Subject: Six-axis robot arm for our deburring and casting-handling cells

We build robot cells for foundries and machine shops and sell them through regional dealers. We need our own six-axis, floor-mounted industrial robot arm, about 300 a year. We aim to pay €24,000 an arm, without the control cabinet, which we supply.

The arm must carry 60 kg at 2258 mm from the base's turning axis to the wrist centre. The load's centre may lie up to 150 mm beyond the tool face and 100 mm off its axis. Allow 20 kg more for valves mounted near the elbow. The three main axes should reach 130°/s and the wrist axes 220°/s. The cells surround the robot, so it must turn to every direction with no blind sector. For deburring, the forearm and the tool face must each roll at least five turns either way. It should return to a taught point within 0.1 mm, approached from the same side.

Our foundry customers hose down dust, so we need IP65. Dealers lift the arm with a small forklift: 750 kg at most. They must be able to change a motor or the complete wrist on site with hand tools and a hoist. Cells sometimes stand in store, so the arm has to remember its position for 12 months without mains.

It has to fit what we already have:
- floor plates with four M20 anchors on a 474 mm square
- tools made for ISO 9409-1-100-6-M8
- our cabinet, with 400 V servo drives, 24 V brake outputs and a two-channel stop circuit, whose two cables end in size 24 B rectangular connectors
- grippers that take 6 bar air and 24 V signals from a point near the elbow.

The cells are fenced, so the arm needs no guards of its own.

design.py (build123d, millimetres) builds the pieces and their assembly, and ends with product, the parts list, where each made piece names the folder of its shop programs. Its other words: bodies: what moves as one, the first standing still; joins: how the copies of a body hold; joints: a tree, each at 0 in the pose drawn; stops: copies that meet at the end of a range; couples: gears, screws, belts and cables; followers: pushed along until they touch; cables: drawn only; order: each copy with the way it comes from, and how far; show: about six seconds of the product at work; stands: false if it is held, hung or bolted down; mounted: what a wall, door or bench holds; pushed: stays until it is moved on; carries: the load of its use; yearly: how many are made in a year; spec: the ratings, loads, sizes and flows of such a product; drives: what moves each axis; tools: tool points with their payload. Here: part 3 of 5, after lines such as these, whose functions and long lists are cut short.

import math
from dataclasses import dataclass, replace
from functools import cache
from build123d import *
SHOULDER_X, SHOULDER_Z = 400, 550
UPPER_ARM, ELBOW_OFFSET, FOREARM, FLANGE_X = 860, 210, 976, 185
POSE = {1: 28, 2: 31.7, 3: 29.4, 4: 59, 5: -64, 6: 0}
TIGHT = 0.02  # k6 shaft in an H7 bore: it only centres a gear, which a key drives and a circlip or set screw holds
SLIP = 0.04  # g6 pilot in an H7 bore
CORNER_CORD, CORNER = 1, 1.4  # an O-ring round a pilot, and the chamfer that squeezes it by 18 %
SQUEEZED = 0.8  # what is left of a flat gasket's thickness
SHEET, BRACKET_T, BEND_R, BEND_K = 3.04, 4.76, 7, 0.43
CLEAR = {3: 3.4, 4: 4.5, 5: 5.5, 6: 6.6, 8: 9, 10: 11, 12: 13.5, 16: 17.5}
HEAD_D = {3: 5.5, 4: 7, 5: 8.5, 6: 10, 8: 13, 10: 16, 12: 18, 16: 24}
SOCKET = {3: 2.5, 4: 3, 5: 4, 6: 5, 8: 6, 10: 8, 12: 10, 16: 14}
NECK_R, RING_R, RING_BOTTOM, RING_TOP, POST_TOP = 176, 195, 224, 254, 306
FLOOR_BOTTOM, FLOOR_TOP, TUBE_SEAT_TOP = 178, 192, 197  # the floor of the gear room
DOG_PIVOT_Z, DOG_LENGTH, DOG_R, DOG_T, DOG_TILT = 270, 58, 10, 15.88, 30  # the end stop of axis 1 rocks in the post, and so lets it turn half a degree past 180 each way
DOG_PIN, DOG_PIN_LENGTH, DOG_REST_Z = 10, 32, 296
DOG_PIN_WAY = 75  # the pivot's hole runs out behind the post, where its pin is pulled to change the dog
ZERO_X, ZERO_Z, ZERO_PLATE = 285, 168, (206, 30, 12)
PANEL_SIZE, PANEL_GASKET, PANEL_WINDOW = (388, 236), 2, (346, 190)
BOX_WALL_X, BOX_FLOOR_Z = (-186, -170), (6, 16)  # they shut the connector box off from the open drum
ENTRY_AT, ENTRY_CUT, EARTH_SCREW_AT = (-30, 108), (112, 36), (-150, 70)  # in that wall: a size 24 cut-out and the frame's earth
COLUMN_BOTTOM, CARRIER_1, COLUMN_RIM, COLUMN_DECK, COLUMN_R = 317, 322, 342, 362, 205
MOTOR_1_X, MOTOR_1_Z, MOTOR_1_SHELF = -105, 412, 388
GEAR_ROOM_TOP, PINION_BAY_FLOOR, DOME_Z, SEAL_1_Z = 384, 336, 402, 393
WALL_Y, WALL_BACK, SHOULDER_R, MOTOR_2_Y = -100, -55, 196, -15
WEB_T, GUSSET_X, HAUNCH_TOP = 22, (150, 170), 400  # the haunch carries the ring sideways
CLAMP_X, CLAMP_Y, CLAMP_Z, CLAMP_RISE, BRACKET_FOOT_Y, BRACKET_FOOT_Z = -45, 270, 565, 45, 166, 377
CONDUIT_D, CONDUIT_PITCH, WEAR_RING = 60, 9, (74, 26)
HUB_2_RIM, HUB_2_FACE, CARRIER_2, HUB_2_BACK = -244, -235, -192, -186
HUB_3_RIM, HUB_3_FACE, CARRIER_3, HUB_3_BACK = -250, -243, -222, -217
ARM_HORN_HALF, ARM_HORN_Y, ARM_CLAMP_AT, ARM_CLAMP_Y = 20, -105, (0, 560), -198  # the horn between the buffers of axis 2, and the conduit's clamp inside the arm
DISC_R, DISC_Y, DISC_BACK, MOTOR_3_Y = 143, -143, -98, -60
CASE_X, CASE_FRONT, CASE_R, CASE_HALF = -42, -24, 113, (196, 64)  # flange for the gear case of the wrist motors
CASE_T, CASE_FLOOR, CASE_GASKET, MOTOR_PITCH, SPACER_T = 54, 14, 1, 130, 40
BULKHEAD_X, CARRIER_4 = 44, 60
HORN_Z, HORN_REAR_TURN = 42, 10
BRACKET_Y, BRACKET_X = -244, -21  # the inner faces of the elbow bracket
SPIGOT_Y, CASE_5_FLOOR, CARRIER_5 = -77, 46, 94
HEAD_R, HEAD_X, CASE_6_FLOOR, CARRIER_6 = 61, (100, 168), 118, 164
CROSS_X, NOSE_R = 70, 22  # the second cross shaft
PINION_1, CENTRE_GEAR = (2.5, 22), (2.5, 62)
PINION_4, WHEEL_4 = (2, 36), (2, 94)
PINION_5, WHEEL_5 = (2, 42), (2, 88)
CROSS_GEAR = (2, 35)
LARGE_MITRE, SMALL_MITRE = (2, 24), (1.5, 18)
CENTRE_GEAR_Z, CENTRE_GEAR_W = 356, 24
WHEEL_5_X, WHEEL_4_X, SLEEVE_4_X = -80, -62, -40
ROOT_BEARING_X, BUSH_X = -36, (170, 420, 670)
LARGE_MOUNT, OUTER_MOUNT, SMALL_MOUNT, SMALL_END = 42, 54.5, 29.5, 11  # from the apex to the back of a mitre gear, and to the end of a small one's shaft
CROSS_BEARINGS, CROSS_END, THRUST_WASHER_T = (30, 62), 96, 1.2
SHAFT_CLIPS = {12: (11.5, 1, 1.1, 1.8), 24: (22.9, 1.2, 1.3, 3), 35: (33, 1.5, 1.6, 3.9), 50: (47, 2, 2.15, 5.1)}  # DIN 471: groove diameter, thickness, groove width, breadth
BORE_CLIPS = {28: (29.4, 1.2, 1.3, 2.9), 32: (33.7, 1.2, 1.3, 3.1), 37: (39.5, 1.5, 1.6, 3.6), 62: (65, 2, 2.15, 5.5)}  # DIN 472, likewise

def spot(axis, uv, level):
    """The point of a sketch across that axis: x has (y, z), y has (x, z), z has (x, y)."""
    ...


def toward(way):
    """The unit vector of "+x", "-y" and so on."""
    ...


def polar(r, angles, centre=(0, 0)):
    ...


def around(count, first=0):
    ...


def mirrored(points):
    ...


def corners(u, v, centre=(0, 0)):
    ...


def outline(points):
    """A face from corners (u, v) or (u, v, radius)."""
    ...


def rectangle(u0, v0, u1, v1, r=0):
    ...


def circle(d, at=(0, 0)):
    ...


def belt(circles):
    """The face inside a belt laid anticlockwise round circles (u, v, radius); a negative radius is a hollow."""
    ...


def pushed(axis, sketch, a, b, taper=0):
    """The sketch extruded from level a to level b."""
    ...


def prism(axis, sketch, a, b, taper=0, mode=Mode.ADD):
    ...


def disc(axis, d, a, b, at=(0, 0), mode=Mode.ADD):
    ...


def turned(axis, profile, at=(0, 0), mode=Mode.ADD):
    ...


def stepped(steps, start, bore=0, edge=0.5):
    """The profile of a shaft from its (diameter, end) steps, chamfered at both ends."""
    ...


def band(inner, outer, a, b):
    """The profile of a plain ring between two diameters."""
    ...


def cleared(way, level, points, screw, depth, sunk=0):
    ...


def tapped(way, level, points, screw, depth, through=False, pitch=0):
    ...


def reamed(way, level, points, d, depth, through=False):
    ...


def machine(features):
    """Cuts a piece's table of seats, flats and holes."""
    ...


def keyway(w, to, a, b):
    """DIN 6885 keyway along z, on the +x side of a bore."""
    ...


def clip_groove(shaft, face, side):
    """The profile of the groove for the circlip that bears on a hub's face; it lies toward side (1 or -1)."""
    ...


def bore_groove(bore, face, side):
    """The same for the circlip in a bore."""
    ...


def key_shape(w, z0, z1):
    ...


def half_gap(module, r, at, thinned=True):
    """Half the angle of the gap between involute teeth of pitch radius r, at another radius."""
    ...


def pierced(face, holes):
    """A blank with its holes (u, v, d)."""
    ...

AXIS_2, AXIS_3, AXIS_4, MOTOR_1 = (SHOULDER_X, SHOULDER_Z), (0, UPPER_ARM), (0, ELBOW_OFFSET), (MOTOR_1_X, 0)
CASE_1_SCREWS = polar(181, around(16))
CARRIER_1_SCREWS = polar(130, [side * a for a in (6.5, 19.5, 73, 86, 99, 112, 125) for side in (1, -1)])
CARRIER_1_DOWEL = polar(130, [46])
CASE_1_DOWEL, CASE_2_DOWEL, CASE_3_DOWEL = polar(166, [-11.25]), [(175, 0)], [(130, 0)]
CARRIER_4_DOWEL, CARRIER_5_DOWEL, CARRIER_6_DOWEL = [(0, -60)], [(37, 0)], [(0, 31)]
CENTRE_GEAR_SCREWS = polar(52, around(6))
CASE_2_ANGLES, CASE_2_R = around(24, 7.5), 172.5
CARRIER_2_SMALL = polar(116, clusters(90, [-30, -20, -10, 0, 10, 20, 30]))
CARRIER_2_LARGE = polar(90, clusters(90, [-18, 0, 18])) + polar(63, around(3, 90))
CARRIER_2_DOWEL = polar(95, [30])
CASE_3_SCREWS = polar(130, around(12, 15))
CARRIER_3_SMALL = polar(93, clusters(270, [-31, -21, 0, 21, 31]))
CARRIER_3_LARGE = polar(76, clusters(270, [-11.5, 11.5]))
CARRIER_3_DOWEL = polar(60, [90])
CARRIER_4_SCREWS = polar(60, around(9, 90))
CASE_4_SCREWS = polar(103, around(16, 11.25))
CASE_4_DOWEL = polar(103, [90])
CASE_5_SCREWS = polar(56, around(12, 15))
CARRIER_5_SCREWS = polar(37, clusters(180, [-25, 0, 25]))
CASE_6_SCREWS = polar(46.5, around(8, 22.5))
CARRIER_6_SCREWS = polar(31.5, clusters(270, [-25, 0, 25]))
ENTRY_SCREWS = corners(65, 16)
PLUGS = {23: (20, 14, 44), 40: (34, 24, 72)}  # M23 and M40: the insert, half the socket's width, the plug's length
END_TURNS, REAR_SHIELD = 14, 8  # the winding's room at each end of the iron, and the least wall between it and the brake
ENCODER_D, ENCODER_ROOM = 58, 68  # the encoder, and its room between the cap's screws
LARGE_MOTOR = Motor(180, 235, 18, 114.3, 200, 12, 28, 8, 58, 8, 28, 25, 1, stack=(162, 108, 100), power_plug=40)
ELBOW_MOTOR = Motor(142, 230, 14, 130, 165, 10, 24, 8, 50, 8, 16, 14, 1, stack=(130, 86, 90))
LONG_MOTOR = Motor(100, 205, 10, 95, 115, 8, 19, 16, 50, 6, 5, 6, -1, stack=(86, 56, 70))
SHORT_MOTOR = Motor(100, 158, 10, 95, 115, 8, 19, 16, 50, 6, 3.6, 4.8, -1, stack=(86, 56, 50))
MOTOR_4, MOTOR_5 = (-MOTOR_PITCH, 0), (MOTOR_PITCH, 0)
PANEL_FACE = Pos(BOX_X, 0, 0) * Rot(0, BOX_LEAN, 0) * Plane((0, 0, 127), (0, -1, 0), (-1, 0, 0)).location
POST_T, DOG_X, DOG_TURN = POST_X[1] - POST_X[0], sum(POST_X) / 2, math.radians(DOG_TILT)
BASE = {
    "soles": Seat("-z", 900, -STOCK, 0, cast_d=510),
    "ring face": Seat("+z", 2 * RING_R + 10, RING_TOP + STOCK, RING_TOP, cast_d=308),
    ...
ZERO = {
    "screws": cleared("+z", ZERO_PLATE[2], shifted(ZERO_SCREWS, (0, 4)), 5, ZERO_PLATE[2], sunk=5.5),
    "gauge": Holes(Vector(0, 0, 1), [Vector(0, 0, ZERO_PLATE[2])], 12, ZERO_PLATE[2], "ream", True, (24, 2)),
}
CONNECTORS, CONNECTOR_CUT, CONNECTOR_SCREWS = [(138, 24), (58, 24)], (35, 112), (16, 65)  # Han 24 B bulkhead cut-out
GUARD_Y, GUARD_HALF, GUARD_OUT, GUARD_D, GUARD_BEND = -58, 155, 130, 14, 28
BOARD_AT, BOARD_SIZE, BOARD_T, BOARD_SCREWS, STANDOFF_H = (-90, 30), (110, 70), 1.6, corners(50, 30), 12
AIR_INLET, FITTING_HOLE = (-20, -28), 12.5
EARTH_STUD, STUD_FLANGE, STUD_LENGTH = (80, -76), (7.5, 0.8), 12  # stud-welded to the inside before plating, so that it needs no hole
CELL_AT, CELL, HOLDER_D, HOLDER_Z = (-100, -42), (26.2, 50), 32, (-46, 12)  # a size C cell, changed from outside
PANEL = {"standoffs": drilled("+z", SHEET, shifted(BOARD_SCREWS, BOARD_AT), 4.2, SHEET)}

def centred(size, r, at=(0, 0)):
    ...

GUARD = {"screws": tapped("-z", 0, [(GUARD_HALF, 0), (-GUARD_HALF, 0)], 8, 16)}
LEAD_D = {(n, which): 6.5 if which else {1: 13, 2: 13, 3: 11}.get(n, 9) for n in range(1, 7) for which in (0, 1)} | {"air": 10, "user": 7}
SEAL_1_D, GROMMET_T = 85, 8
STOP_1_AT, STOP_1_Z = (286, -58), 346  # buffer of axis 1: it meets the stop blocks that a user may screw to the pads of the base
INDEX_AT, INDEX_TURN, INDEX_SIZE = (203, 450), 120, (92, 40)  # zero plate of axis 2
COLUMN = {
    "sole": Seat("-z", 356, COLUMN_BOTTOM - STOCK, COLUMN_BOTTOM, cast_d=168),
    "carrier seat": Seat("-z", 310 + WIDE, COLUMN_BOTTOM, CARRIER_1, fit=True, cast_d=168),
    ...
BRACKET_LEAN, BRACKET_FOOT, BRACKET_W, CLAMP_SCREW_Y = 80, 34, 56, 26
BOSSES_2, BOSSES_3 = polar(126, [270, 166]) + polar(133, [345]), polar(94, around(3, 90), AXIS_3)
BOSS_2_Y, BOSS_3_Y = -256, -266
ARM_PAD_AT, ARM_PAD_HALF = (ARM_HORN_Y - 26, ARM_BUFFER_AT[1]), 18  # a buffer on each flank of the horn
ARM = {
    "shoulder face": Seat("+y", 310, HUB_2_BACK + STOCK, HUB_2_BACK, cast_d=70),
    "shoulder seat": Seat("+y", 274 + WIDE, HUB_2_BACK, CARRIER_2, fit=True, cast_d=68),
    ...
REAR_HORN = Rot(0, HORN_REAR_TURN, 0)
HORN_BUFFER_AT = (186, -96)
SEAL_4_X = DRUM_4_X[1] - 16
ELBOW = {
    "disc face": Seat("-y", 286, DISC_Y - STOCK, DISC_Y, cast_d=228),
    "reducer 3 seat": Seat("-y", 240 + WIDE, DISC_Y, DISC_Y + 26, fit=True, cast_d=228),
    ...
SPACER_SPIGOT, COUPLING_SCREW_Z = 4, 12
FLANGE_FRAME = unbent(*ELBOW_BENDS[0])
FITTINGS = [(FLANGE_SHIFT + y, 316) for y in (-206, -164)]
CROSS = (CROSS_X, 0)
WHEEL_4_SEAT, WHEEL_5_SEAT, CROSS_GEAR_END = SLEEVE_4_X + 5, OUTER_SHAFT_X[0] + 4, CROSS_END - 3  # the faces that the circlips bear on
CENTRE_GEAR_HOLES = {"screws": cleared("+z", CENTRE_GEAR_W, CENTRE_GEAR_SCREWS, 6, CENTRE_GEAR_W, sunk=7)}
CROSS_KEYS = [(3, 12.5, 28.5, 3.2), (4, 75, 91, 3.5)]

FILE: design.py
# ================================================================ bought parts

@cache
def make_screw(d, length):
    head = HEAD_D[d] / 2
    with BuildPart() as screw:
        turned("z", [(0, -length), (d / 2 - 0.5, -length), (d / 2, 0.5 - length), (d / 2, 0), (head, 0), (head, 0.9 * d), (0.88 * head, d), (0, d)])
        prism("z", outline(polar(SOCKET[d] / math.sqrt(3), around(6))), 0.45 * d, d, mode=Mode.SUBTRACT)
    return screw.part


@cache
def make_set_screw(d, length):
    with BuildPart() as screw:
        turned("z", stepped([(d, 0)], -length))
        prism("z", outline(polar(d / 2 / math.sqrt(3), around(6))), -0.4 * length, 0, mode=Mode.SUBTRACT)
    return screw.part


LUG_T, LUG_END, LOCK_WASHER_T = 1, 20, 0.7
LOCK_WASHERS = {6: (6.4, HEAD_D[6], 1), 8: (8.4, HEAD_D[8], 1.2)}  # ribbed and conical, drawn pressed flat; no wider than the head
BONDED_SEAL = (4.1, HEAD_D[4], 1)  # under the heads of the connectors' screws
DIAMOND_SHANK = {6: 9, 8: 9, 10: 13}  # the length of a diamond pin's round end, by its diameter
DIAMOND_PRESS, DIAMOND_PLAY = 0.02, 0.02  # in H7 holes: the p6 shank is tight, the f6 head slides


@cache
def make_diamond_pin(d, length):
    """Its head bears on two lands, along y, and is relieved along x."""
    with BuildPart() as pin:
        turned("z", stepped([(d + DIAMOND_PRESS, DIAMOND_SHANK[d]), (d - DIAMOND_PLAY, length)], 0))
        relief = circle(2 * d).cut(outline([(0.38 * d, 0), (0, 0.8 * d), (-0.38 * d, 0), (0, -0.8 * d)])).faces()[0]
        prism("z", relief, DIAMOND_SHANK[d], length, mode=Mode.SUBTRACT)
    return pin.part


@cache
def make_earth_stud():
    with BuildPart() as stud:
        turned("z", stepped([STUD_FLANGE, (6, STUD_LENGTH)], 0, edge=0.2))
    return stud.part


@cache
def make_earth_lug():
    """DIN 46234 ring terminal; its barrel lies along +x."""
    with BuildPart() as lug:
        prism("z", belt([(0, 0, 5.5), (12, 0, 3)]).cut(circle(6.5)).faces()[0], 0, LUG_T)
        disc("x", 6, 10, LUG_END, (0, 3.2))
    return lug.part


@cache
def make_nut(d, flats, height, collar=0):
    with BuildPart() as nut:
        prism("z", outline(polar(flats / math.sqrt(3), around(6))), 0, height)
        if collar:
            disc("z", 0.9 * flats, height, height + collar)
        disc("z", d, 0, height + collar, mode=Mode.SUBTRACT)
    return nut.part


@cache
def make_ring(bore, d, length, edge=0.3):
    """Dowels, washers, standoffs and bearing rings."""
    with BuildPart() as ring:
        turned("z", stepped([(d, length)], 0, bore, edge))
    return ring.part


BEARINGS = {"6007": (35, 62, 14), "6001": (12, 28, 8), "6205": (25, 52, 15), "6805": (25, 37, 7), "6909": (45, 68, 12), "6201": (12, 32, 10)}


def make_bearing(name, ring):
    bore, d, width = BEARINGS[name]
    race = bore + 0.32 * (d - bore)
    return make_ring(bore, race, width, 0.1) if ring == "inner" else make_ring(race + 0.2, d, width)


@cache
def make_lip_seal(shaft, d, width):
    """DIN 3760, open toward the oil at z = 0."""
    r, R = shaft / 2, d / 2
    k = min(1, (R - r) / 6, width / 7)
    with BuildPart() as seal:
        turned("z", [(R, 0), (R, width), (r + k, width), (r + k, width / 2), (r - 0.2, 2 * k), (r + k, k / 2), (r + 2.5 * k, k / 2), (r + 2.5 * k, width - 2 * k), (R - 2 * k, width - 2 * k), (R - 2 * k, 0)])
    return seal.part


@cache
def make_o_ring(bore, cord):
    with BuildPart() as ring:
        Torus((bore + cord) / 2, cord / 2)
    return ring.part


@cache
def make_circlip(bore):
    groove, thick, _, breadth = BORE_CLIPS[bore]
    with BuildPart() as clip:
        disc("z", groove, 0, thick)
        disc("z", groove - 1.7 * breadth, 0, thick, (0.15 * breadth, 0), Mode.SUBTRACT)
        prism("z", rectangle(0, -breadth, bore, breadth), 0, thick, mode=Mode.SUBTRACT)
    return clip.part


@cache
def make_shaft_clip(shaft):
    groove, thick, _, breadth = SHAFT_CLIPS[shaft]
    with BuildPart() as clip:
        disc("z", groove + 1.6 * breadth, 0, thick, (-0.2 * breadth, 0))
        disc("z", groove, 0, thick, mode=Mode.SUBTRACT)
        prism("z", rectangle(0, -breadth / 3, shaft, breadth / 3), 0, thick, mode=Mode.SUBTRACT)
    return clip.part


@cache
def make_key(w, h, length):
    with BuildPart() as key:
        prism("x", key_shape(w, 0, length), 0, h)
    return key.part


MITRES = {  # gear, bore, hub, mounting distance, keyway, set screw; the keys of the large ones are a size under DIN 6885, for want of wall
    "Large mitre gear": (LARGE_MITRE, 25, 34, LARGE_MOUNT, (6, 14.2), 4),
    "Outer mitre gear": (LARGE_MITRE, 25, 33, OUTER_MOUNT, (6, 14.2), 4),
    "Small mitre gear": (SMALL_MITRE, 10, 18, SMALL_MOUNT, (3, 6.4), None),  # an end screw draws it against its shim
}
LEAN = math.sqrt(0.5)


def mitre_thread(name):
    _, bore, hub, mount, _, screw = MITRES[name]
    return tapped("-x", -hub / 2, [(0, mount - screw)], screw, (hub - bore) / 2 + 0.5, through=True)


def mitre_toe(gear):
    """The size of a tooth's small end as a share of its large one, and how far the gear's front face lies from the apex."""
    module, teeth = gear
    r = module * teeth / 2
    toe = 1 - (9 if module == 2 else 6) * LEAN / r
    return toe, toe * (r + 1.75 * module * LEAN)


@cache
def make_mitre(name):
    """A hardened straight mitre gear; its apex is the origin and a gap lies on +x."""
    (module, teeth), bore, hub, mount, key, screw = MITRES[name]
    r, (toe, _) = module * teeth / 2, mitre_toe((module, teeth))
    on_cone = lambda rise: (r + rise * LEAN, r - rise * LEAN)
    tip, heel = on_cone(module), on_cone(-1.75 * module)
    half = lambda rise: (r / LEAN + rise) * half_gap(module, r / LEAN, r / LEAN + rise)
    def point(rise, side):
        radius, z = on_cone(rise)
        return Vector(*polar(radius, [side * math.degrees(half(rise) / radius)])[0], z)
    flanks = [[point(k * module, side) for k in (-1.25, -0.6, 0, 0.6, 1.15)] for side in (1, -1)]
    section = flanks[0] + flanks[1][::-1]
    with BuildPart() as mitre:
        turned("z", [(bore / 2, heel[1] * toe), (heel[0] * toe, heel[1] * toe), (tip[0] * toe, tip[1] * toe), tip, heel, (hub / 2, heel[1]), (hub / 2, mount), (bore / 2, mount)])
        gap = Solid.make_loft([Wire.make_polygon([p * size for p in section]) for size in (toe - 0.08, 1.08)], ruled=True)
        add([gap.rotate(Axis.Z, a) for a in around(teeth)], mode=Mode.SUBTRACT)
        keyway(*key, 0, mount)
        if screw:
            machine({"set screw": mitre_thread(name)})
    return mitre.part


# ---- Servo motors

def motor_zones(m):
    """The diameter of the brake's room, and where the stator, the brake and the encoder begin and end."""
    front, rear = -m.flange - 8, -m.length + 4
    span = front - rear
    winding = m.stack[2] + 2 * END_TURNS
    brake = front - max(0.64 * span, winding + REAR_SHIELD)
    return round(0.76 * m.square), (front - winding, front), (brake - 0.2 * span, brake), (rear, front - 0.87 * span)


def motor_shaft_thread(m):
    return tapped("+z", m.tip, [(0, 0)], 8 if m.shaft > 20 else 6, 22 if m.shaft > 20 else 16)


@cache
def make_motor_case(m):
    """The motor's own bearings and the oil seal of its shaft aren't drawn"""
    room, stator, brake, encoder = motor_zones(m)
    cap, half = 0.11 * m.length * (m.square > 120) + 4, m.square / 2
    with BuildPart() as case:
        prism("z", centred((m.square, m.square), 0.08 * m.square), -m.flange, 0)
        inset = m.bolt_circle / 2 * math.sqrt(0.5) - HEAD_D[m.screw] / 2 - 2
        quarter = [(half, inset - 5, 2), (half - 5, inset, 1), (inset + 2, inset, 1), (inset, inset + 2, 1), (inset, half - 5, 1), (inset - 5, half, 2)]
        prism("z", outline([(*polar(math.hypot(u, v), [math.degrees(math.atan2(v, u)) + turn])[0], r) for turn in around(4) for u, v, r in quarter]), cap - m.length, -m.flange)
        turned("z", [(0, -m.length), (0.41 * m.square, -m.length, min(cap / 2, 8)), (0.44 * m.square, cap - m.length + 1), (0, cap - m.length + 1)])
        turned("z", stepped([(m.pilot - SLIP, 3.5)], -1))
        for side in (1, -1):
            socket, (insert, width, _) = m.plug(side), m.plug_size(side)
            add(socket * pushed("z", rectangle(-width - 7, -width, width, width, 4), -width - 16, 0))
            add(socket * pushed("z", circle(insert), -12, 0), mode=Mode.SUBTRACT)
            add(socket * pushed("z", rectangle(0, -1.5, insert / 2 + 1.5, 1.5), -12, 0), mode=Mode.SUBTRACT)
        if cap > 4:  # the cap's four screws stand in notches of its rim
            for at in polar(0.39 * m.square, around(4, 45)):
                disc("z", 20, -m.length, 12 - m.length, at, Mode.SUBTRACT)
                disc("z", HEAD_D[5], 7 - m.length, 12 - m.length, at)
        disc("z", m.stack[0], *stator, mode=Mode.SUBTRACT)
        disc("z", room, *brake, mode=Mode.SUBTRACT)
        disc("z", ENCODER_ROOM, encoder[0], brake[0], mode=Mode.SUBTRACT)
        disc("z", m.shaft + 6.1, brake[1], 4, mode=Mode.SUBTRACT)
        machine({"screws": cleared("+z", 0, m.screws(), m.screw, m.flange)})
    return case.part


@cache
def make_motor_stator(m):
    _, (a, b), _, _ = motor_zones(m)
    room, gap, _ = m.stack
    low, high = a + END_TURNS, b - END_TURNS
    with BuildPart() as stator:
        turned("z", [(gap / 2, low), (gap / 2 + 3, low), (gap / 2 + 3, a + 2, 2), (room / 2 - 4, a + 2, 2), (room / 2 - 4, low), (room / 2, low),
                     (room / 2, high), (room / 2 - 4, high), (room / 2 - 4, b - 2, 2), (gap / 2 + 3, b - 2, 2), (gap / 2 + 3, high), (gap / 2, high)])
    return stator.part


@cache
def make_motor_rotor(m):
    """The drum is drawn solid, without its magnets and lightening holes"""
    _, (a, b), _, encoder = motor_zones(m)
    journal, drum = m.shaft + 6, m.stack[1] - 1.5
    with BuildPart() as rotor:
        turned("z", stepped([(10, encoder[1] + 1), (journal, a + 0.05), (journal + 8, a + END_TURNS), (drum, b - END_TURNS), (journal + 8, b - 0.05), (journal, m.shoulder), (m.shaft - TIGHT, m.tip)], encoder[0] + 4))
        prism("x", key_shape(m.key, m.shoulder + 3, m.tip - 3), 0, m.key_top)
        machine({"end": motor_shaft_thread(m)})
    return rotor.part


def make_motor_brake(m):
    room, _, (a, b), _ = motor_zones(m)
    return make_ring(m.shaft + 6.4, room, round(b - a, 3))


def make_motor_encoder(m):
    _, _, _, (a, b) = motor_zones(m)
    return make_ring(10.2, ENCODER_D, round(b - a, 3))


@cache
def make_motor_plug(size, d):
    insert, _, length = PLUGS[size]
    with BuildPart() as plug:
        turned("z", [(0, -11), (insert / 2, -11), (insert / 2, 0), (d / 2, 0), (d / 2, 0.36 * length, 1), (d / 2 - 2, 0.39 * length), (d / 2 - 2, length - 10), (0.4 * insert, length), (0, length)])
        prism("z", rectangle(0, -1.4, insert / 2 + 1.3, 1.4), -11, 0)
    return plug.part


# ---- Cycloidal reducers with their own main bearings; the carrier's face is z = 0 and looks up

@dataclass(frozen=True, eq=False)
class Reducer:
    kind: str
    rated: float  # N m
    carrier: float
    height: float
    bore: float
    case: tuple  # (diameter, from, to), downward
    case_ring: tuple  # O-ring on the case's pilot or in its back face: bore, cord, z
    face_ring: tuple  # O-ring in the carrier's face: bore, cord
    carrier_holes: dict
    case_holes: dict
    kg: float


REDUCERS = {
    1: Reducer("hollow cycloidal", 2500, 290, 122, 100, ((336, -8, -38), (344, -38, -68), (320 - SLIP, -68, -122)), (315, 3, -80), (200, 3),
               {"screws": tapped("+z", 0, CARRIER_1_SCREWS, 12, 26), "dowel": reamed("+z", 0, CARRIER_1_DOWEL, 10, 14)},
               {"screws": cleared("+z", -38, CASE_1_SCREWS, 12, 30), "dowel": reamed("-z", -68, CASE_1_DOWEL, 6, 8)}, 64),
    2: Reducer("cycloidal", 4410, 274 - SLIP, 119, 48, ((318, -9, -27), (370, -27, -92), (328 - SLIP, -92, -119)), (323, 3, -104), (84, 3),
               {"small": tapped("+z", 0, CARRIER_2_SMALL, 12, 26), "large": tapped("+z", 0, CARRIER_2_LARGE, 16, 31), "dowel": reamed("+z", 0, CARRIER_2_DOWEL, 10, 14)},
               {"screws": cleared("+z", -27, polar(CASE_2_R, CASE_2_ANGLES), 12, 65), "dowel": reamed("-z", -92, CASE_2_DOWEL, 6, 8)}, 66),
    3: Reducer("cycloidal", 1570, 204 - SLIP, 103, 42, ((240, -8, -62), (280, -62, -79), (240 - SLIP, -79, -103)), (235, 3, -90), (92, 3),
               {"small": tapped("+z", 0, CARRIER_3_SMALL, 8, 17), "large": tapped("+z", 0, CARRIER_3_LARGE, 16, 28), "dowel": reamed("+z", 0, CARRIER_3_DOWEL, 10, 14)},
               {"screws": cleared("+z", -62, CASE_3_SCREWS, 12, 17), "dowel": reamed("-z", -79, CASE_3_DOWEL, 8, 10)}, 26.4),
    4: Reducer("hollow cycloidal", 490, 150 - SLIP, 108, 58, ((175, -10, -85), (245, -85, -110), (160 - SLIP, -110, -116)), (157, 2, -113), (138, 2),
               {"screws": tapped("+z", 0, CARRIER_4_SCREWS, 10, 18), "dowel": reamed("+z", 0, CARRIER_4_DOWEL, 8, 12)},
               {"screws": tapped("-z", -110, CASE_4_SCREWS, 10, 25, through=True), "dowel": reamed("-z", -110, CASE_4_DOWEL, 8, 12)}, 16),
    5: Reducer("cycloidal", 245, 98 - SLIP, 46, 30, ((125 - SLIP, -4, -48),), (100, 1.5, -47.4), (44, 2),
               {"screws": tapped("+z", 0, CARRIER_5_SCREWS, 8, 17), "dowel": reamed("+z", 0, CARRIER_5_DOWEL, 6, 10)}, {"screws": cleared("+z", -4, CASE_5_SCREWS, 6, 44, sunk=7)}, 3.8),
    6: Reducer("cycloidal", 122, 80, 44, 16, ((110 - SLIP, 4, -46),), (82, 1.5, -45.4), (44, 2),
               {"screws": tapped("+z", 0, CARRIER_6_SCREWS, 6, 14), "dowel": reamed("+z", 0, CARRIER_6_DOWEL, 6, 10)}, {"screws": cleared("+z", 4, CASE_6_SCREWS, 5, 50, sunk=8)}, 3.2),
}


def face_groove(bore, cord, middle):
    """Squeezes the O-ring by a fifth."""
    return band(bore - 0.35 * cord, bore + 2.35 * cord, middle - 0.4 * cord, middle + 0.4 * cord)


@cache
def make_reducer_carrier(n):
    r = REDUCERS[n]
    bore, cord = r.face_ring
    with BuildPart() as carrier:
        turned("z", stepped([(r.carrier, 0)], -r.height, r.bore + 0.2))
        if n == 1:
            turned("z", stepped([(310 - SLIP, 0)], -6, r.carrier - 10))
        if n == 6:
            turned("z", band(76, r.carrier, -1, 5))
        turned("z", band(r.carrier - 10, r.carrier + 1, -0.65 * r.height, -0.4 * r.height), mode=Mode.SUBTRACT)
        if n not in (2, 3):
            turned("z", band(0, r.bore + 8.2, -0.65 * r.height, -0.4 * r.height), mode=Mode.SUBTRACT)
        turned("z", face_groove(bore, cord, -0.4 * cord), mode=Mode.SUBTRACT)
        machine(r.carrier_holes)
    return carrier.part


@cache
def make_reducer_case(n):
    r = REDUCERS[n]
    bore, cord, z = r.case_ring
    with BuildPart() as case:
        turned("z", stepped([(d, top) for d, top, _ in r.case[::-1]], r.case[-1][2], r.carrier + 0.2, 0.8))
        turned("z", band(r.carrier - 9.8, r.carrier + 1, 0.05 - 0.65 * r.height, -0.05 - 0.4 * r.height))
        if n == 4:  # here the case turns, and its end wall steadies the input
            turned("z", band(r.bore + 0.2, r.carrier + 2, r.case[-1][2], -r.height - 0.5))
        if n == 1:
            lug = pushed("z", rectangle(165, -17, RING_R - 1, 17, 5), -68, -38)
            add([lug.rotate(Axis.Z, a) for a in around(16)])
        on_pilot = band(bore, bore + 4 * cord, z - 0.68 * cord, z + 0.68 * cord)
        turned("z", on_pilot if n < 5 else face_groove(bore, cord, z), mode=Mode.SUBTRACT)
        machine(r.case_holes)
    return case.part


SLEEVE_1 = {"gear": tapped("+z", CENTRE_GEAR_Z - CARRIER_1, CENTRE_GEAR_SCREWS, 6, 16)}
INPUT_6 = {"end screw": tapped("-z", CROSS_X - CARRIER_6 + SMALL_END, [(0, 0)], 4, 10)}
INPUT_SCREW_Z = 17  # from the motor shaft's end to the head of the screw that holds an input gear


@cache
def make_reducer_input(n):
    """Inputs 2 and 3 sit on their motor's shaft, and are drawn from its flange."""
    r = REDUCERS[n]
    collar = [(r.bore, 0.05 - 0.65 * r.height), (r.bore + 8, -0.05 - 0.4 * r.height)]
    with BuildPart() as shaft:
        if n in (2, 3):
            m = LARGE_MOTOR if n == 2 else ELBOW_MOTOR
            turned("z", stepped([(r.bore - 1, m.tip + 92)], m.shoulder, CLEAR[8]))
            disc("z", m.shaft, m.shoulder, m.tip + 1, mode=Mode.SUBTRACT)
            disc("z", 15, m.tip + INPUT_SCREW_Z, m.tip + 92, mode=Mode.SUBTRACT)
            keyway(m.key, m.key_top + 0.3, m.shoulder, m.tip + 1)
        elif n == 1:
            top = CENTRE_GEAR_Z - CARRIER_1
            turned("z", stepped([*collar, (r.bore, 8), (116, top), (88 - SLIP, top + 6)], 4 - r.height, 80))
            machine(SLEEVE_1)
        elif n == 4:
            end = CARRIER_4 - SLEEVE_4_X
            turned("z", stepped([*collar, (r.bore, end - 24), (50 + TIGHT, end)], -r.height - 6, 33))
            prism("x", key_shape(10, end - 22, end - 6), 22, 28)
            turned("z", clip_groove(50, CARRIER_4 - WHEEL_4_SEAT, 1), mode=Mode.SUBTRACT)
            disc("z", 37, CARRIER_4 - ROOT_BEARING_X - 7, end, mode=Mode.SUBTRACT)
            turned("z", bore_groove(37, CARRIER_4 - ROOT_BEARING_X, 1), mode=Mode.SUBTRACT)
        else:
            apex, start, mount, bore, w, top = (-CARRIER_5, LARGE_MOUNT / 2, LARGE_MOUNT, 25, 6, 14) if n == 5 else (CROSS_X - CARRIER_6, SMALL_END, SMALL_MOUNT, 10, 3, 6.2)
            turned("z", stepped([(bore + TIGHT, apex + mount), *collar, (r.bore, -6)], apex + start))
            prism("x", key_shape(w, apex + start + 1.5, apex + mount - 1), 0, top)
            if n == 6:
                machine(INPUT_6)
    return shaft.part


COUPLING = {"set screw": tapped("-x", -20, [(0, COUPLING_SCREW_Z)], 6, 11.5, through=True), "shaft screw": tapped("-x", -20, [(0, 44)], 6, 15.5, through=True)}


@cache
def make_coupling():
    """Pressed against the inner shaft's shoulder on the bench. A key and a set screw hold it on each shaft; the side of motor 6 is z = 0."""
    m = SHORT_MOTOR
    depth = m.tip - m.shoulder + 0.5
    with BuildPart() as coupling:
        turned("z", stepped([(40, 52)], 0, 11))
        turned("z", [(0, 51.7), (5.5, 51.7), (5.7, 52), (0, 52)], mode=Mode.SUBTRACT)
        disc("z", m.shaft, 0, depth, mode=Mode.SUBTRACT)
        keyway(m.key, m.key_top + 0.3, 0, depth)
        keyway(4, 7.3, depth, 52)
        machine(COUPLING)
    return coupling.part


# ---- Buffers, harness fittings and connectors

BUFFERS = {1: ((72, 88, 62), 10, 26, 20), 2: ((52, 68, 23), 8, ARM_PAD_HALF, 6), 3: ((48, 54, 46), 8, 14, 22), 5: ((22, 50, 12), 4, 15, 3.5)}  # size, screw, half pitch, grip


def buffer_holes(n):
    size, screw, half, grip = BUFFERS[n]
    return cleared("+z", size[2], [(0, half), (0, -half)], screw, size[2], sunk=size[2] - grip)


@cache
def make_buffer(n):
    size = BUFFERS[n][0]
    with BuildPart() as buffer:
        prism("z", centred(size[:2], 2), 0, size[2])
        chamfer(buffer.edges().group_by(Axis.Z)[-1], 1.5)
        machine({"screws": buffer_holes(n)})
    return buffer.part


CLAMP = {"inserts": tapped("-z", 0, mirrored([(0, CLAMP_SCREW_Y)]), 6, 11)}


@cache
def make_conduit_clamp(grips):
    """The clamp, or the guide, whose smooth bell-mouthed bore spans three of the conduit's ribs."""
    r = CONDUIT_D / 2 + 1.5
    with BuildPart() as clamp:
        disc("x", 76, -16, 16, (0, CLAMP_RISE))
        prism("x", rectangle(-36, 0, 36, CLAMP_RISE - 4, 2), -15, 15)
        prism("x", rectangle(30, CLAMP_RISE - 8, 45, CLAMP_RISE + 10, 3), -13, 13)
        if grips:
            disc("x", CONDUIT_D, -16, 16, (0, CLAMP_RISE), Mode.SUBTRACT)
        else:
            turned("x", [(0, -16), (r + 4, -16), (r, -9, 16), (r, 9, 16), (r + 4, 16), (0, 16)], (0, CLAMP_RISE), Mode.SUBTRACT)
        machine(CLAMP)
    return clamp.part


@cache
def make_pad_plug():
    with BuildPart() as plug:
        turned("z", [(0, -10), (4.5, -10), (5, -9.5), (5, 0), (9, 0), (9, 3, 2), (0, 3)])
        prism("z", outline(polar(5 / math.sqrt(3), around(6))), -2, 3, mode=Mode.SUBTRACT)
    return plug.part


HOLDER_FLANGE, CELL_Z = 4, HOLDER_Z[0] + 5


@cache
def make_cell_holder():
    with BuildPart() as holder:
        turned("z", stepped([(HOLDER_D, 0), (HOLDER_D + 10, HOLDER_FLANGE), (HOLDER_D, HOLDER_Z[1])], HOLDER_Z[0]))
        disc("z", CELL[0] + 0.6, CELL_Z, HOLDER_Z[1], mode=Mode.SUBTRACT)
    return holder.part


@cache
def make_cell_cap():
    r, top = HOLDER_D / 2, HOLDER_Z[1]
    with BuildPart() as cap:
        turned("z", [(0, CELL_Z + CELL[1]), (4, CELL_Z + CELL[1]), (4, top), (r, top), (r, HOLDER_FLANGE), (r + 3, HOLDER_FLANGE), (r + 3, top + 4, 2), (0, top + 4)])
    return cap.part


def corrugated(path):
    """Slit-free corrugated conduit along a path."""
    count = round(path.length / CONDUIT_PITCH)
    ring = lambda s, r: Wire.make_circle(r, Plane(path @ s, Vector(0, 0, 1) - (path % s) * (path % s).Z, path % s))
    crest = CONDUIT_D / 2 - 0.05
    outside = [ring((k + part) / count, r) for k in range(count) for part, r in ((0, crest), (0.45, crest), (0.72, crest - 3))] + [ring(1, crest)]
    inside = [ring(k / (count // 2), crest - 4.5) for k in range(count // 2 + 1)]
    skins = [f for wires in (outside, inside) for f in Solid.make_loft(wires, ruled=True).faces() if f.geom_type != GeomType.PLANE]
    return Solid(Shell(skins + [Face(outside[k], [inside[k]]) for k in (0, -1)])).fix()


LOOP_START, LOOP_REAR = (CLAMP_X - 22, CLAMP_Y, CLAMP_Z), (-318, 0, 598)
LOOP_MOUTH = CLAMP_X + 22


@cache
def loop_path():
    """Round the back of motor 1, the same on both sides."""
    start, rear = Vector(LOOP_START), Vector(LOOP_REAR)
    half = [Edge.make_line((LOOP_MOUTH, CLAMP_Y, CLAMP_Z), start), Edge.make_bezier(start, start - (128, 0, 0), rear + (0, 136, 0), rear)]
    return Wire(half + [edge.mirror(Plane.XZ) for edge in half[::-1]])


@cache
def make_conduit_loop():
    return corrugated(loop_path())


@cache
def make_conduit_end():
    return corrugated(Edge.make_line((-50, 0, 0), (22, 0, 0)))


CONNECTOR = {"screws": cleared("+z", 5, corners(*CONNECTOR_SCREWS), 4, 5)}
CONNECTOR_DEPTH = 18


@cache
def make_connector():
    """Bulkhead housing with its insert and two locking levers, shut by its cover until the cabinet's cable is plugged in."""
    with BuildPart() as connector:
        prism("z", centred((45, 142), 5), 0, 5)
        prism("z", centred((43, 118), 6), 5, 30)
        prism("z", centred((41, 116), 8), 30, 112, 2)
        prism("z", centred((33, 108), 3), -CONNECTOR_DEPTH, 0)
        for side in (1, -1):
            lever = pushed("x", outline([(side * 22, 12, 4), (side * 42, 12, 4), (side * 70, 66, 4), (side * 58, 72, 4)]), -25, 25)
            add(lever.cut(pushed("x", rectangle(0, 26, side * 80, 80), -22, 22)))
        machine(CONNECTOR)
    return connector.part


FITTING_NOSE, FITTING_THREAD = 20, 12


@cache
def make_fitting(open_through):
    """The air fitting, or the socket for the user's signals."""
    with BuildPart() as fitting:
        turned("z", stepped([(10, -FITTING_THREAD), (12, 0), (14, 26)], -FITTING_NOSE))
        prism("z", outline(polar(19 / math.sqrt(3), around(6))), 0, 8)
        disc("z", 6 if open_through else 9, -FITTING_NOSE if open_through else 16, 26, mode=Mode.SUBTRACT)
    return fitting.part


ENTRY_SIZE = (147, 58, 17)
ENTRY = {"screws": cleared("+z", ENTRY_SIZE[2], ENTRY_SCREWS, 4, ENTRY_SIZE[2])}

ENTRY_LEADS = dict(zip([*[(n, 0) for n in range(1, 7)], "user", "air", *[(n, 1) for n in range(1, 7)]], [(u, v) for u in range(-45, 46, 15) for v in (8, -8)]))


@cache
def make_entry_plate():
    """A split frame whose rubber inserts seal and grip each lead."""
    with BuildPart() as plate:
        prism("z", pierced(centred(ENTRY_SIZE[:2], 6), [(*at, LEAD_D[lead]) for lead, at in ENTRY_LEADS.items()]), 0, ENTRY_SIZE[2])
        machine(ENTRY)
    return plate.part



BASE_FRAME = Rot(0, 0, -POSE[1])
COLUMN_FRAME = Location()
ARM_FRAME = Pos(SHOULDER_X, 0, SHOULDER_Z) * Rot(0, POSE[2], 0)
ELBOW_FRAME = ARM_FRAME * Pos(0, 0, UPPER_ARM) * Rot(0, POSE[3], 0)
AXIS_4_FRAME = ELBOW_FRAME * Pos(0, 0, ELBOW_OFFSET)
FORE_FRAME = AXIS_4_FRAME * Rot(POSE[4], 0, 0)
WRIST_FRAME = FORE_FRAME * Pos(FOREARM, 0, 0)
HEAD_FRAME = WRIST_FRAME * Rot(0, POSE[5], 0)
PANEL_FRAME = BASE_FRAME * PANEL_FACE * Pos(0, 0, SQUEEZED * PANEL_GASKET)

PLACES, BODIES, JOINS = {}, {"base": []}, []


def facing(frame, way, level, at=(0, 0), x_way=None):
    """A place in a link's frame whose z looks along `way`."""
    return frame * Plane(spot(way[1], at, level), toward(x_way or {"x": "+y", "y": "+x", "z": "+x"}[way[1]]), toward(way)).location


def point(frame, *p):
    return (frame * Pos(*p)).position


def direction(frame, way="+z"):
    return point(frame, toward(way) if isinstance(way, str) else Vector(way).normalized()) - frame.position


def place(name, body, *locations):
    """Notes where copies of a piece stand and what they move with; gives their names."""
    known = PLACES.setdefault(name, [])
    copies = [f"{name}-{len(known) + k + 1}" for k in range(len(locations))]
    known += locations
    BODIES.setdefault(body, []).extend(copies)
    return copies


def put(copies, frame=None, way="+z", travel=60):
    return {"put": copies} | ({"from": direction(frame, way), "travel": travel} if frame else {})


def group(name, steps, frame, way, travel):
    return [{"group": name, "steps": steps}, put(["@" + name], frame, way, travel)]


def fit(name, body, location, way="+z", travel=60, join=None):
    """One piece, brought in along an axis of its own; join is (other copy, kind)."""
    copy, = place(name, body, location)
    if join:
        JOINS.append([copy, *join])
    return put([copy], location, way, travel)


def last(name):
    return f"{name}-{len(PLACES[name])}"


def washers(name, body, frame, holes, above=0):
    seats = [frame * seat for seat in holes.seats(above)]
    return put(place(name, body, *seats), seats[0], "+z", 10)


def screws(size, length, body, frame, holes, above=0):
    """Class 12.9 with zinc flake, set with a thread locker that also seals those that end in an oil room."""
    seats = [frame * seat for seat in holes.seats(above)]
    return put(place(f"Screw M{size}x{length}", body, *seats), seats[0], "+z", length + 2)


def locked_screws(size, length, body, frame, holes, above=0):
    """Screws with under one diameter of grip stretch too little to stay tight: each has a lock washer."""
    return [washers(f"Lock washer M{size}", body, frame, holes, above) | {"travel": length}, screws(size, length, body, frame, holes, above + LOCK_WASHERS[size][2])]


def nuts(name, body, frame, holes, beyond):
    """On the far side of the holes and of what lies beyond them."""
    seats = [frame * seat for seat in holes.from_behind().seats(beyond)]
    return put(place(name, body, *seats), seats[0], "+z", 20)


def dowels(size, length, body, frame, holes, into):
    """The pins' m6 oversize, like that of keys and lip seals, isn't drawn"""
    seats = [frame * seat for seat in holes.seats(-holes.depth + 0.5)]
    copies = place(f"Dowel {size}x{length}", body, *seats)
    JOINS.extend([copy, into, "press"] for copy in copies)
    return put(copies, seats[0], "+z", length + 2)


def locating_pins(size, length, body, frame, holes, into, pilot=(0, 0, 0)):
    """A pilot, or the first of two pins, centres the joint. The other pin only clocks it: a diamond pin, relieved toward the centre, whose distance may then stray."""
    *first, mouth = holes.mouths
    inward = (first[0] if first else Vector(pilot)) - mouth
    seat = frame * Plane(mouth - holes.way * (holes.depth - 0.5), inward - holes.way * inward.dot(holes.way), holes.way).location
    centring = [dowels(size, length, body, frame, replace(holes, mouths=first), into)] if first else []
    return centring + [fit(f"Diamond pin {size}x{length}", body, seat, travel=length + 2, join=(into, "press"))]


def plugs(body, frame, holes, name="Oil plug"):
    seats = [frame * seat for seat in holes.seats()]
    return put(place(name, body, *seats), seats[0], "+z", 14)


def o_ring(bore, cord, body, location, way="+z", travel=10):
    return fit(f"O-ring {bore}x{cord}", body, location, way, travel)


def corner_ring(pilot, body, shoulder):
    """Round the root of a pilot that points along z."""
    return o_ring(round(pilot), CORNER_CORD, body, shoulder * Pos(0, 0, 0.4 * CORNER_CORD))


def gasket(name, body, face, thick):
    """Drawn at its free thickness, into both faces."""
    return fit(name, body, face * Pos(0, 0, (SQUEEZED - 1) * thick / 2))


def shaft_clip(size, body, shaft, hub_face):
    """z looks away from the hub."""
    return fit(f"Shaft circlip {size}", body, hub_face, travel=40, join=(shaft, "snap"))


def bore_clip(size, body, housing, ring_face):
    """z looks away from the bearing."""
    return fit(f"Circlip {size}", body, ring_face * Pos(0, 0, 0.05), travel=70, join=(housing, "snap"))


def shim(name, body, location):
    _, bore, _, mount, _, _ = MITRES[name]
    return fit(f"Shim {bore}", body, location * Pos(0, 0, mount), "-z", mount)


def mitre(name, body, location):
    """Pushed over its key. A large one has its set screw started, which is then tightened."""
    gear, bore, hub, mount, _, screw = MITRES[name]
    if not screw:
        face = location * Pos(0, 0, mitre_toe(gear)[1]) * Rot(180, 0, 0)
        return [fit(name, body, location, "-z", mount), fit("Wide washer M4", body, face, travel=10), fit("Screw M4x10", body, face * Pos(0, 0, 1), travel=12)]
    steps = [put(place(name, body, location)), fit(f"Set screw M{screw}x{screw}", body, location * mitre_thread(name).seats((bore + TIGHT - hub) / 2 + screw)[0], travel=8)]
    return group(last(name).lower().replace("-", " "), steps, location, "-z", mount)


def fitting(name, body, location, grip):
    return [fit(name, body, location), fit("Nut M12x1", body, location * Pos(0, 0, -grip) * Rot(180, 0, 0), travel=20)]


def earth_lug(location, body="base"):
    return [fit("Lock washer", body, location, travel=15), fit("Earth lug", body, location * Pos(0, 0, LOCK_WASHER_T), travel=15)]


def bearing(name, location, way, inner, outer):
    """inner and outer: (body, the copy that the ring is pressed on or into, if it is)."""
    rings = []
    for ring, (body, seat) in (("inner", inner), ("outer", outer)):
        rings += place(f"Bearing {name} {ring} ring", body, location)
        if seat:
            JOINS.append([rings[-1], seat, "press"])
    return put(rings, location, way, 130)


def key(name, body, shaft, frame, seat, way):
    """Laid into its keyseat, from beyond the shaft's nearer end."""
    step = fit(name, body, frame * Pos(seat[3], 0, seat[1]), join=(shaft, "press"))
    return {"put": step["put"], "path": [direction(frame, "+x") * (seat[0] / 2 + 1), direction(frame, way) * 40]}


def contact(a, gear_a, b):
    """Where two gears' pitch surfaces touch, and whether they turn the same way about their own z."""
    za, zb, r = direction(a), direction(b), gear_a[0] * gear_a[1] / 2
    if abs(za.dot(zb)) < 0.5:
        return a.position + (za + zb) * r, -1
    apart = b.position - a.position
    return a.position + (apart - za * apart.dot(za)).normalized() * r, -round(za.dot(zb))


def meshed(a, gear_a, b, gear_b):
    """Turns the place b about its z until its teeth lie in the gaps of the gear at a."""
    touch, sense = contact(a, gear_a, b)
    angle = lambda frame: math.degrees(math.atan2((p := point(frame.inverse(), touch)).Y, p.X))
    return b * Rot(0, 0, angle(b) - sense * angle(a) * gear_a[1] / gear_b[1] + 180 / gear_b[1])


MOTOR_NAMES = {LARGE_MOTOR: "Large motor", ELBOW_MOTOR: "Elbow motor", LONG_MOTOR: "Long wrist motor", SHORT_MOTOR: "Short wrist motor"}
MOTOR_PARTS, MOTOR_PLUGS = {}, {}
ROTOR_BODY = {n: f"rotor {n}" for n in range(1, 6)} | {6: "inner shaft"}


def motor(n, m, body, frame, rotor):
    """The motor of axis n with its O-ring and plugs."""
    _, _, brake, encoder = motor_zones(m)
    name = MOTOR_NAMES[m]
    MOTOR_PARTS[n] = parts = {part: place(f"{name} {part}", ROTOR_BODY[n] if part == "rotor" else body, at)[0] for part, at in
                              (("case", frame), ("stator", frame), ("rotor", rotor), ("brake", frame * Pos(0, 0, brake[0])), ("encoder", frame * Pos(0, 0, encoder[0])))}
    MOTOR_PLUGS[n] = (body, *[frame * m.plug(side) * Pos(0, 0, m.plug_size(side)[2]) for side in (1, -1)])
    names = {1: "Large power plug" if m.power_plug > 23 else "Power plug", -1: "Signal plug"}
    return [put(list(parts.values())), corner_ring(m.pilot, body, frame),
            *[fit(plug, body, frame * m.plug(side), "+z", 14, (parts["case"], "press")) for side, plug in names.items()]]


def pinion(n, m, name, rotor):
    """Keyed on the motor's shaft and drawn to its shoulder by an end screw."""
    body, large, end = f"rotor {n}", m.shaft > 20, m.tip + 0.5
    return [fit(name, body, rotor * Pos(0, 0, m.shoulder)),
            fit("Large end washer" if large else "Small end washer", body, rotor * Pos(0, 0, end)),
            *locked_screws(*((8, 20) if large else (6, 16)), body, rotor, motor_shaft_thread(m), 0.5 + (4 if large else 3))]


def reducer(n, case, carrier, shaft=None):
    """The steps that make a reducer ready on the bench, with the pin that is pressed into its output over an anvil, and its O-rings; each argument is (body, place)."""
    r = REDUCERS[n]
    parts = [place(f"Reducer {n} {part}", *at)[0] for part, at in (("case", case), ("carrier", carrier), ("input", shaft)) if at]
    output, hole, into = (case, r.case_holes["dowel"], parts[0]) if n == 4 else (carrier, r.carrier_holes["dowel"], parts[1])
    return [put(parts), *locating_pins(hole.d, 2 * hole.d + 4, *output, hole, into),
            o_ring(*r.case_ring[:2], case[0], case[1] * Pos(0, 0, r.case_ring[2]), "-z", 60),
            o_ring(*r.face_ring, carrier[0], carrier[1] * Pos(0, 0, -0.4 * r.face_ring[1]))]


def input_gear(n, m, rotor):
    return [fit(f"Reducer {n} input", f"rotor {n}", rotor, travel=70), screws(8, 35, f"rotor {n}", rotor, motor_shaft_thread(m), INPUT_SCREW_Z) | {"travel": 115}]


def buffer(n, body, at):
    size, screw, _, _ = BUFFERS[n]
    fastening = screw, {1: 35, 2: 20, 3: 35, 5: 8}[n], body, at, buffer_holes(n)
    return [fit(f"Axis {n} buffer", body, at, travel=15), *[step | {"travel": size[2] + 20} for step in (locked_screws(*fastening) if n == 2 else [screws(*fastening)])]]


def cross_shaft(n, frame, housing, body):
    """A cross shaft with its bearings and mitre gear, pushed in from the gear case and held by a circlip."""
    own = f"cross shaft {n}"
    shaft, = place("Cross shaft", own, frame)
    steps = [put([shaft]), *[bearing("6201", frame * Pos(0, 0, z), way, (own, shaft), (body, None)) for z, way in zip(CROSS_BEARINGS, ("-z", "+z"))],
             shim("Small mitre gear", own, frame), key("Key 3x3x16", own, shaft, frame, CROSS_KEYS[0], "-z"), *mitre("Small mitre gear", own, frame)]
    return [*group(own, steps, frame, "+z", 110), bore_clip(32, body, housing, frame * Pos(0, 0, CROSS_BEARINGS[1] + 10))]


# Places of the turning parts. Each gear train is phased from one end.
REDUCER_1, REDUCER_2, REDUCER_3 = Pos(0, 0, CARRIER_1), facing(COLUMN_FRAME, "-y", CARRIER_2, AXIS_2), facing(ELBOW_FRAME, "-y", CARRIER_3)
REDUCER_4, REDUCER_5, REDUCER_6 = facing(AXIS_4_FRAME, "-x", CARRIER_4, x_way="-y"), facing(WRIST_FRAME, "+y", CARRIER_5), facing(HEAD_FRAME, "+x", CARRIER_6)
CASE_BACK_X = CASE_X - SQUEEZED * CASE_GASKET - CASE_T
MOTOR_FRAME = {
    1: facing(COLUMN_FRAME, "-z", MOTOR_1_Z, MOTOR_1, "-x"),
    2: facing(COLUMN_FRAME, "-y", MOTOR_2_Y, AXIS_2, "-x"),
    3: facing(ELBOW_FRAME, "-y", MOTOR_3_Y, x_way="-x"),
    4: facing(AXIS_4_FRAME, "+x", CASE_BACK_X, MOTOR_4, "-z"),
    5: facing(AXIS_4_FRAME, "+x", CASE_BACK_X, MOTOR_5, "-z"),
    6: facing(AXIS_4_FRAME, "+x", CASE_BACK_X - SPACER_T, x_way="-z"),
}
CENTRE_GEAR_AT = Pos(0, 0, CENTRE_GEAR_Z)
WHEEL_4_AT = facing(AXIS_4_FRAME, "+x", WHEEL_4_X, x_way="-y")
SHAFTS = facing(FORE_FRAME, "+x", 0)
WHEEL_5_AT = SHAFTS * Pos(0, 0, WHEEL_5_X)
INNER = facing(AXIS_4_FRAME, "+x", 0, x_way="+z")
SHAFT_MITRES, INNER_MITRE = facing(WRIST_FRAME, "-x", 0), facing(AXIS_4_FRAME, "-x", FOREARM, x_way="+z")
MITRE_5 = meshed(SHAFT_MITRES, LARGE_MITRE, facing(WRIST_FRAME, "+y", 0), LARGE_MITRE)
CROSS_1 = meshed(INNER_MITRE, SMALL_MITRE, facing(WRIST_FRAME, "-y", 0), SMALL_MITRE)
CROSS_2 = meshed(CROSS_1, CROSS_GEAR, facing(HEAD_FRAME, "-y", 0, CROSS), CROSS_GEAR)
MITRE_6 = meshed(CROSS_2, SMALL_MITRE, facing(HEAD_FRAME, "+x", CROSS_X), SMALL_MITRE)
ROTOR = {
    1: meshed(CENTRE_GEAR_AT, CENTRE_GEAR, MOTOR_FRAME[1], PINION_1), 2: MOTOR_FRAME[2], 3: MOTOR_FRAME[3],
    4: meshed(WHEEL_4_AT, WHEEL_4, MOTOR_FRAME[4], PINION_4), 5: meshed(WHEEL_5_AT, WHEEL_5, MOTOR_FRAME[5], PINION_5), 6: INNER * Pos(0, 0, CASE_BACK_X - SPACER_T),
}
TOOL_AT = facing(HEAD_FRAME, "+x", FLANGE_X)
BOARD_FRAME = PANEL_FRAME * Pos(*BOARD_AT, SHEET - STANDOFF_H) * Rot(180, 0, 0)
PANEL_EARTH, FRAME_EARTH = facing(PANEL_FRAME, "-z", -STUD_FLANGE[1], EARTH_STUD, "+y"), facing(BASE_FRAME, "-x", BOX_WALL_X[0], EARTH_SCREW_AT, "+z")
ENTRY_FRAME = facing(BASE_FRAME, "-x", BOX_WALL_X[0], ENTRY_AT)
CELL_FRAME = PANEL_FRAME * Pos(*CELL_AT, SHEET)
DOG_AT = facing(BASE_FRAME, "+x", DOG_X - DOG_T / 2, (0, DOG_PIVOT_Z), "+z") * Rot(0, 0, -DOG_TILT)
COLUMN_EARTH, ARM_EARTH = facing(COLUMN_FRAME, "-x", GUSSET_X[0], tuple(COLUMN["earth"].mouths[0])[1:], "+z"), facing(ARM_FRAME, "-y", BOSS_2_Y, BOSSES_2[1], "-z")
ELBOW_BRACKET_AT = facing(ELBOW_FRAME, "-y", BRACKET_Y)
FITTING_PLACES = [PANEL_FRAME * Pos(*AIR_INLET, SHEET)] + [ELBOW_BRACKET_AT * FLANGE_FRAME * Pos(*at, BRACKET_T) for at in FITTINGS]


def build_base():
    """The cable tube is pressed in with sealant, and so shuts the floor of the gear room."""
    frame, zero = BASE_FRAME, facing(BASE_FRAME, "+x", ZERO_X, (0, ZERO_Z))
    tube = frame * Pos(0, 0, FLOOR_BOTTOM)
    steps = [put(place("Cable tube", "base", tube)), fit("Cable guide", "base", tube, "-z", 30, ("Cable tube-1", "snap"))]
    JOINS.append(["Cable tube-1", "Base-1", "press"])
    order = [put(place("Base", "base", frame)), *group("cable tube", steps, frame, "+z", 120), *locating_pins(6, 16, "base", frame, BASE["reducer dowel"], "Base-1"),
             fit("Stop dog", "stop dog", DOG_AT, "+x", 60),
             *[dowels(DOG_PIN, DOG_PIN_LENGTH, "base", frame, replace(BASE[name], depth=POST_T).from_behind(), "Base-1") | {"travel": DOG_PIN_WAY} for name in ("dog pivot", "dog rests")],
             plugs("base", frame, BASE["stop pads"], "Pad plug")]
    order += group("reducer 1", reducer(1, ("base", frame * REDUCER_1), ("column", REDUCER_1), ("centre gear", REDUCER_1)), frame, "+z", 220)
    order += [screws(12, 50, "base", frame * REDUCER_1, REDUCERS[1].case_holes["screws"]),
              fit("Centre gear", "centre gear", CENTRE_GEAR_AT), screws(6, 30, "centre gear", CENTRE_GEAR_AT, CENTRE_GEAR_HOLES["screws"]),
              fit("Zero plate", "base", zero), screws(5, 16, "base", zero, ZERO["screws"]), plugs("base", frame, BASE["drain"]),
              fit("Entry plate", "base", ENTRY_FRAME, travel=280), screws(4, 25, "base", ENTRY_FRAME, ENTRY["screws"]),
              *earth_lug(FRAME_EARTH), screws(6, 10, "base", frame, BASE["earth"], LOCK_WASHER_T + LUG_T)]
    panel = [put(place("Connector panel", "base", PANEL_FRAME)), fit("Earth stud", "base", PANEL_EARTH * Pos(0, 0, -STUD_FLANGE[1]), "+z", 20, ("Connector panel-1", "weld"))]
    for seat in PANEL["standoffs"].seats():
        panel.append(fit("Standoff", "base", PANEL_FRAME * seat * Rot(180, 0, 0), "-z", 20, ("Connector panel-1", "press")))
    for name, at in zip(("Power connector", "Signal connector"), CONNECTORS):
        at = PANEL_FRAME * Pos(*at, SHEET)
        panel += [fit(name, "base", at), washers("Bonded seal M4", "base", at, CONNECTOR["screws"]), screws(4, 16, "base", at, CONNECTOR["screws"], BONDED_SEAL[2]),
                  nuts("Lock nut M4", "base", at, CONNECTOR["screws"], SHEET)]
    guard = PANEL_FRAME * Pos(0, GUARD_Y, SHEET)
    panel += [fit("Cell holder", "base", CELL_FRAME), fit("Nut M32x1.5", "base", CELL_FRAME * Pos(0, 0, -SHEET) * Rot(180, 0, 0), travel=50),
              fit("Backup cell", "base", CELL_FRAME * Pos(0, 0, CELL_Z)), fit("Cell cap", "base", CELL_FRAME, travel=15)]
    panel += [*fitting("Air fitting", "base", FITTING_PLACES[0], SHEET), fit("Guard", "base", guard), *locked_screws(8, 16, "base", guard, GUARD["screws"], SHEET),
              *earth_lug(PANEL_EARTH), fit("Nut M6", "base", PANEL_EARTH * Pos(0, 0, LOCK_WASHER_T + LUG_T), travel=15),
              fit("Encoder board", "base", BOARD_FRAME), screws(3, 6, "base", BOARD_FRAME, cleared("+z", BOARD_T, BOARD_SCREWS, 3, BOARD_T))]
    order += [gasket("Panel gasket", "base", frame * PANEL_FACE, PANEL_GASKET), *group("panel", panel, PANEL_FRAME, "+z", 60),
              *locked_screws(6, 16, "base", frame, BASE["panel"], SQUEEZED * PANEL_GASKET + SHEET)]
    return order


def build_column():
    frame = COLUMN_FRAME
    steps = [put(place("Column", "column", frame)), fit("Lip seal 70x85x8", "column", Pos(0, 0, SEAL_1_Z), join=("Column-1", "press")),
             fit("Cable grommet", "column", Pos(0, 0, MOTOR_1_Z - GROMMET_T), join=("Column-1", "press")),
             *buffer(1, "column", facing(frame, "-z", STOP_1_Z, STOP_1_AT)), plugs("column", frame, COLUMN["oil 1"]), plugs("column", frame, COLUMN["oil 2"]),
             *locating_pins(6, 16, "column", frame, COLUMN["reducer dowel"], "Column-1", spot("y", AXIS_2, 0)),
             *earth_lug(COLUMN_EARTH, "column"), screws(6, 10, "column", frame, COLUMN["earth"], LOCK_WASHER_T + LUG_T)]
    order = [*group("column", steps, frame, "+z", 120), screws(12, 65, "column", frame, COLUMN["carrier screws"])]
    order += group("motor 1", motor(1, LARGE_MOTOR, "column", MOTOR_FRAME[1], ROTOR[1]) + pinion(1, LARGE_MOTOR, "Pinion 1", ROTOR[1]), frame, "+z", 90)
    index = facing(frame, "-y", WALL_Y + 2, INDEX_AT) * Rot(0, 0, INDEX_TURN)
    order += [screws(12, 30, "column", frame, COLUMN["motor 1"], LARGE_MOTOR.flange), fit("Index plate", "column", index), *locked_screws(6, 12, "column", frame, COLUMN["index"], SHEET)]
    carrier = facing(ARM_FRAME, "-y", CARRIER_2)
    order += [*group("reducer 2", reducer(2, ("column", REDUCER_2), ("arm", carrier)), frame, "-y", 80), screws(12, 90, "column", REDUCER_2, REDUCERS[2].case_holes["screws"])]
    order += group("motor 2", motor(2, LARGE_MOTOR, "column", MOTOR_FRAME[2], ROTOR[2]) + input_gear(2, LARGE_MOTOR, ROTOR[2]), frame, "+y", 180)
    return order + [screws(12, 35, "column", frame, COLUMN["motor 2"], LARGE_MOTOR.flange)]


def build_arm():
    frame = ARM_FRAME
    clamp = facing(frame, "-y", ARM_CLAMP_Y, ARM_CLAMP_AT, "+z")
    steps = [put(place("Upper arm", "arm", frame)), plugs("arm", frame, ARM["jacking thread"], "Blanking screw"),
             *[step for way, side in (("+x", 1), ("-x", -1)) for step in buffer(2, "arm", facing(frame, way, side * ARM_HORN_HALF, ARM_PAD_AT))],
             {"put": place("Conduit clamp", "arm", clamp), "path": [direction(frame, "-y") * 60, direction(frame, "+z") * 155, direction(frame, "-y") * 130]},
             screws(6, 45, "arm", frame, ARM["conduit clamp"]), *earth_lug(ARM_EARTH, "arm"), screws(6, 10, "arm", frame, ARM["earth"], LOCK_WASHER_T + LUG_T)]
    steps += [fit("Hub cap", "arm", frame * ARM[hub].seats()[0], join=("Upper arm-1", "press")) for hub in ("shoulder cap", "elbow cap")]
    return [*group("upper arm", steps, frame, "-y", 140), screws(12, 65, "arm", frame, ARM["shoulder small"]), screws(16, 70, "arm", frame, ARM["shoulder large"])]


def build_elbow():
    frame, carrier = ELBOW_FRAME, facing(ARM_FRAME, "-y", CARRIER_3, AXIS_3)
    steps = [put(place("Elbow housing", "elbow", frame)), plugs("elbow", frame, ELBOW["oil 3"]), plugs("elbow", frame, ELBOW["oil 4"]),
             *locating_pins(8, 20, "elbow", frame, ELBOW["reducer 3 dowel"], "Elbow housing-1"), *locating_pins(8, 20, "elbow", frame, ELBOW["carrier dowel"], "Elbow housing-1", spot("x", AXIS_4, 0)),
             *locating_pins(6, 20, "elbow", frame, ELBOW["case dowels"], "Elbow housing-1"),
             *buffer(3, "elbow", facing(frame, "-z", HORN_Z, HORN_BUFFER_AT)), *buffer(3, "elbow", facing(frame * REAR_HORN, "-z", HORN_Z, (-HORN_BUFFER_AT[0], HORN_BUFFER_AT[1]))),
             *group("reducer 3", reducer(3, ("elbow", REDUCER_3), ("arm", carrier)), frame, "-y", 80), screws(12, 40, "elbow", REDUCER_3, REDUCERS[3].case_holes["screws"]),
             *group("motor 3", motor(3, ELBOW_MOTOR, "elbow", MOTOR_FRAME[3], ROTOR[3]) + input_gear(3, ELBOW_MOTOR, ROTOR[3]), frame, "+y", 170),
             screws(10, 30, "elbow", frame, ELBOW["motor 3"], ELBOW_MOTOR.flange),
             fit("Lip seal 175x200x15", "elbow", facing(AXIS_4_FRAME, "+x", SEAL_4_X), join=("Elbow housing-1", "press"))]
    case = facing(FORE_FRAME, "-x", CARRIER_4, x_way="-y")
    steps += [*group("reducer 4", reducer(4, ("forearm", case), ("elbow", REDUCER_4), ("wheel 4", REDUCER_4)), frame, "+x", 200), screws(10, 30, "elbow", frame, ELBOW["carrier screws"]),
              fit("Wheel 4", "wheel 4", WHEEL_4_AT, "-z", 90), shaft_clip(50, "wheel 4", "Reducer 4 input-1", facing(AXIS_4_FRAME, "-x", WHEEL_4_SEAT))]
    return [*group("elbow", steps, frame, "+y", 160), screws(8, 35, "arm", ARM_FRAME, ARM["elbow small"]), screws(16, 45, "arm", ARM_FRAME, ARM["elbow large"])]
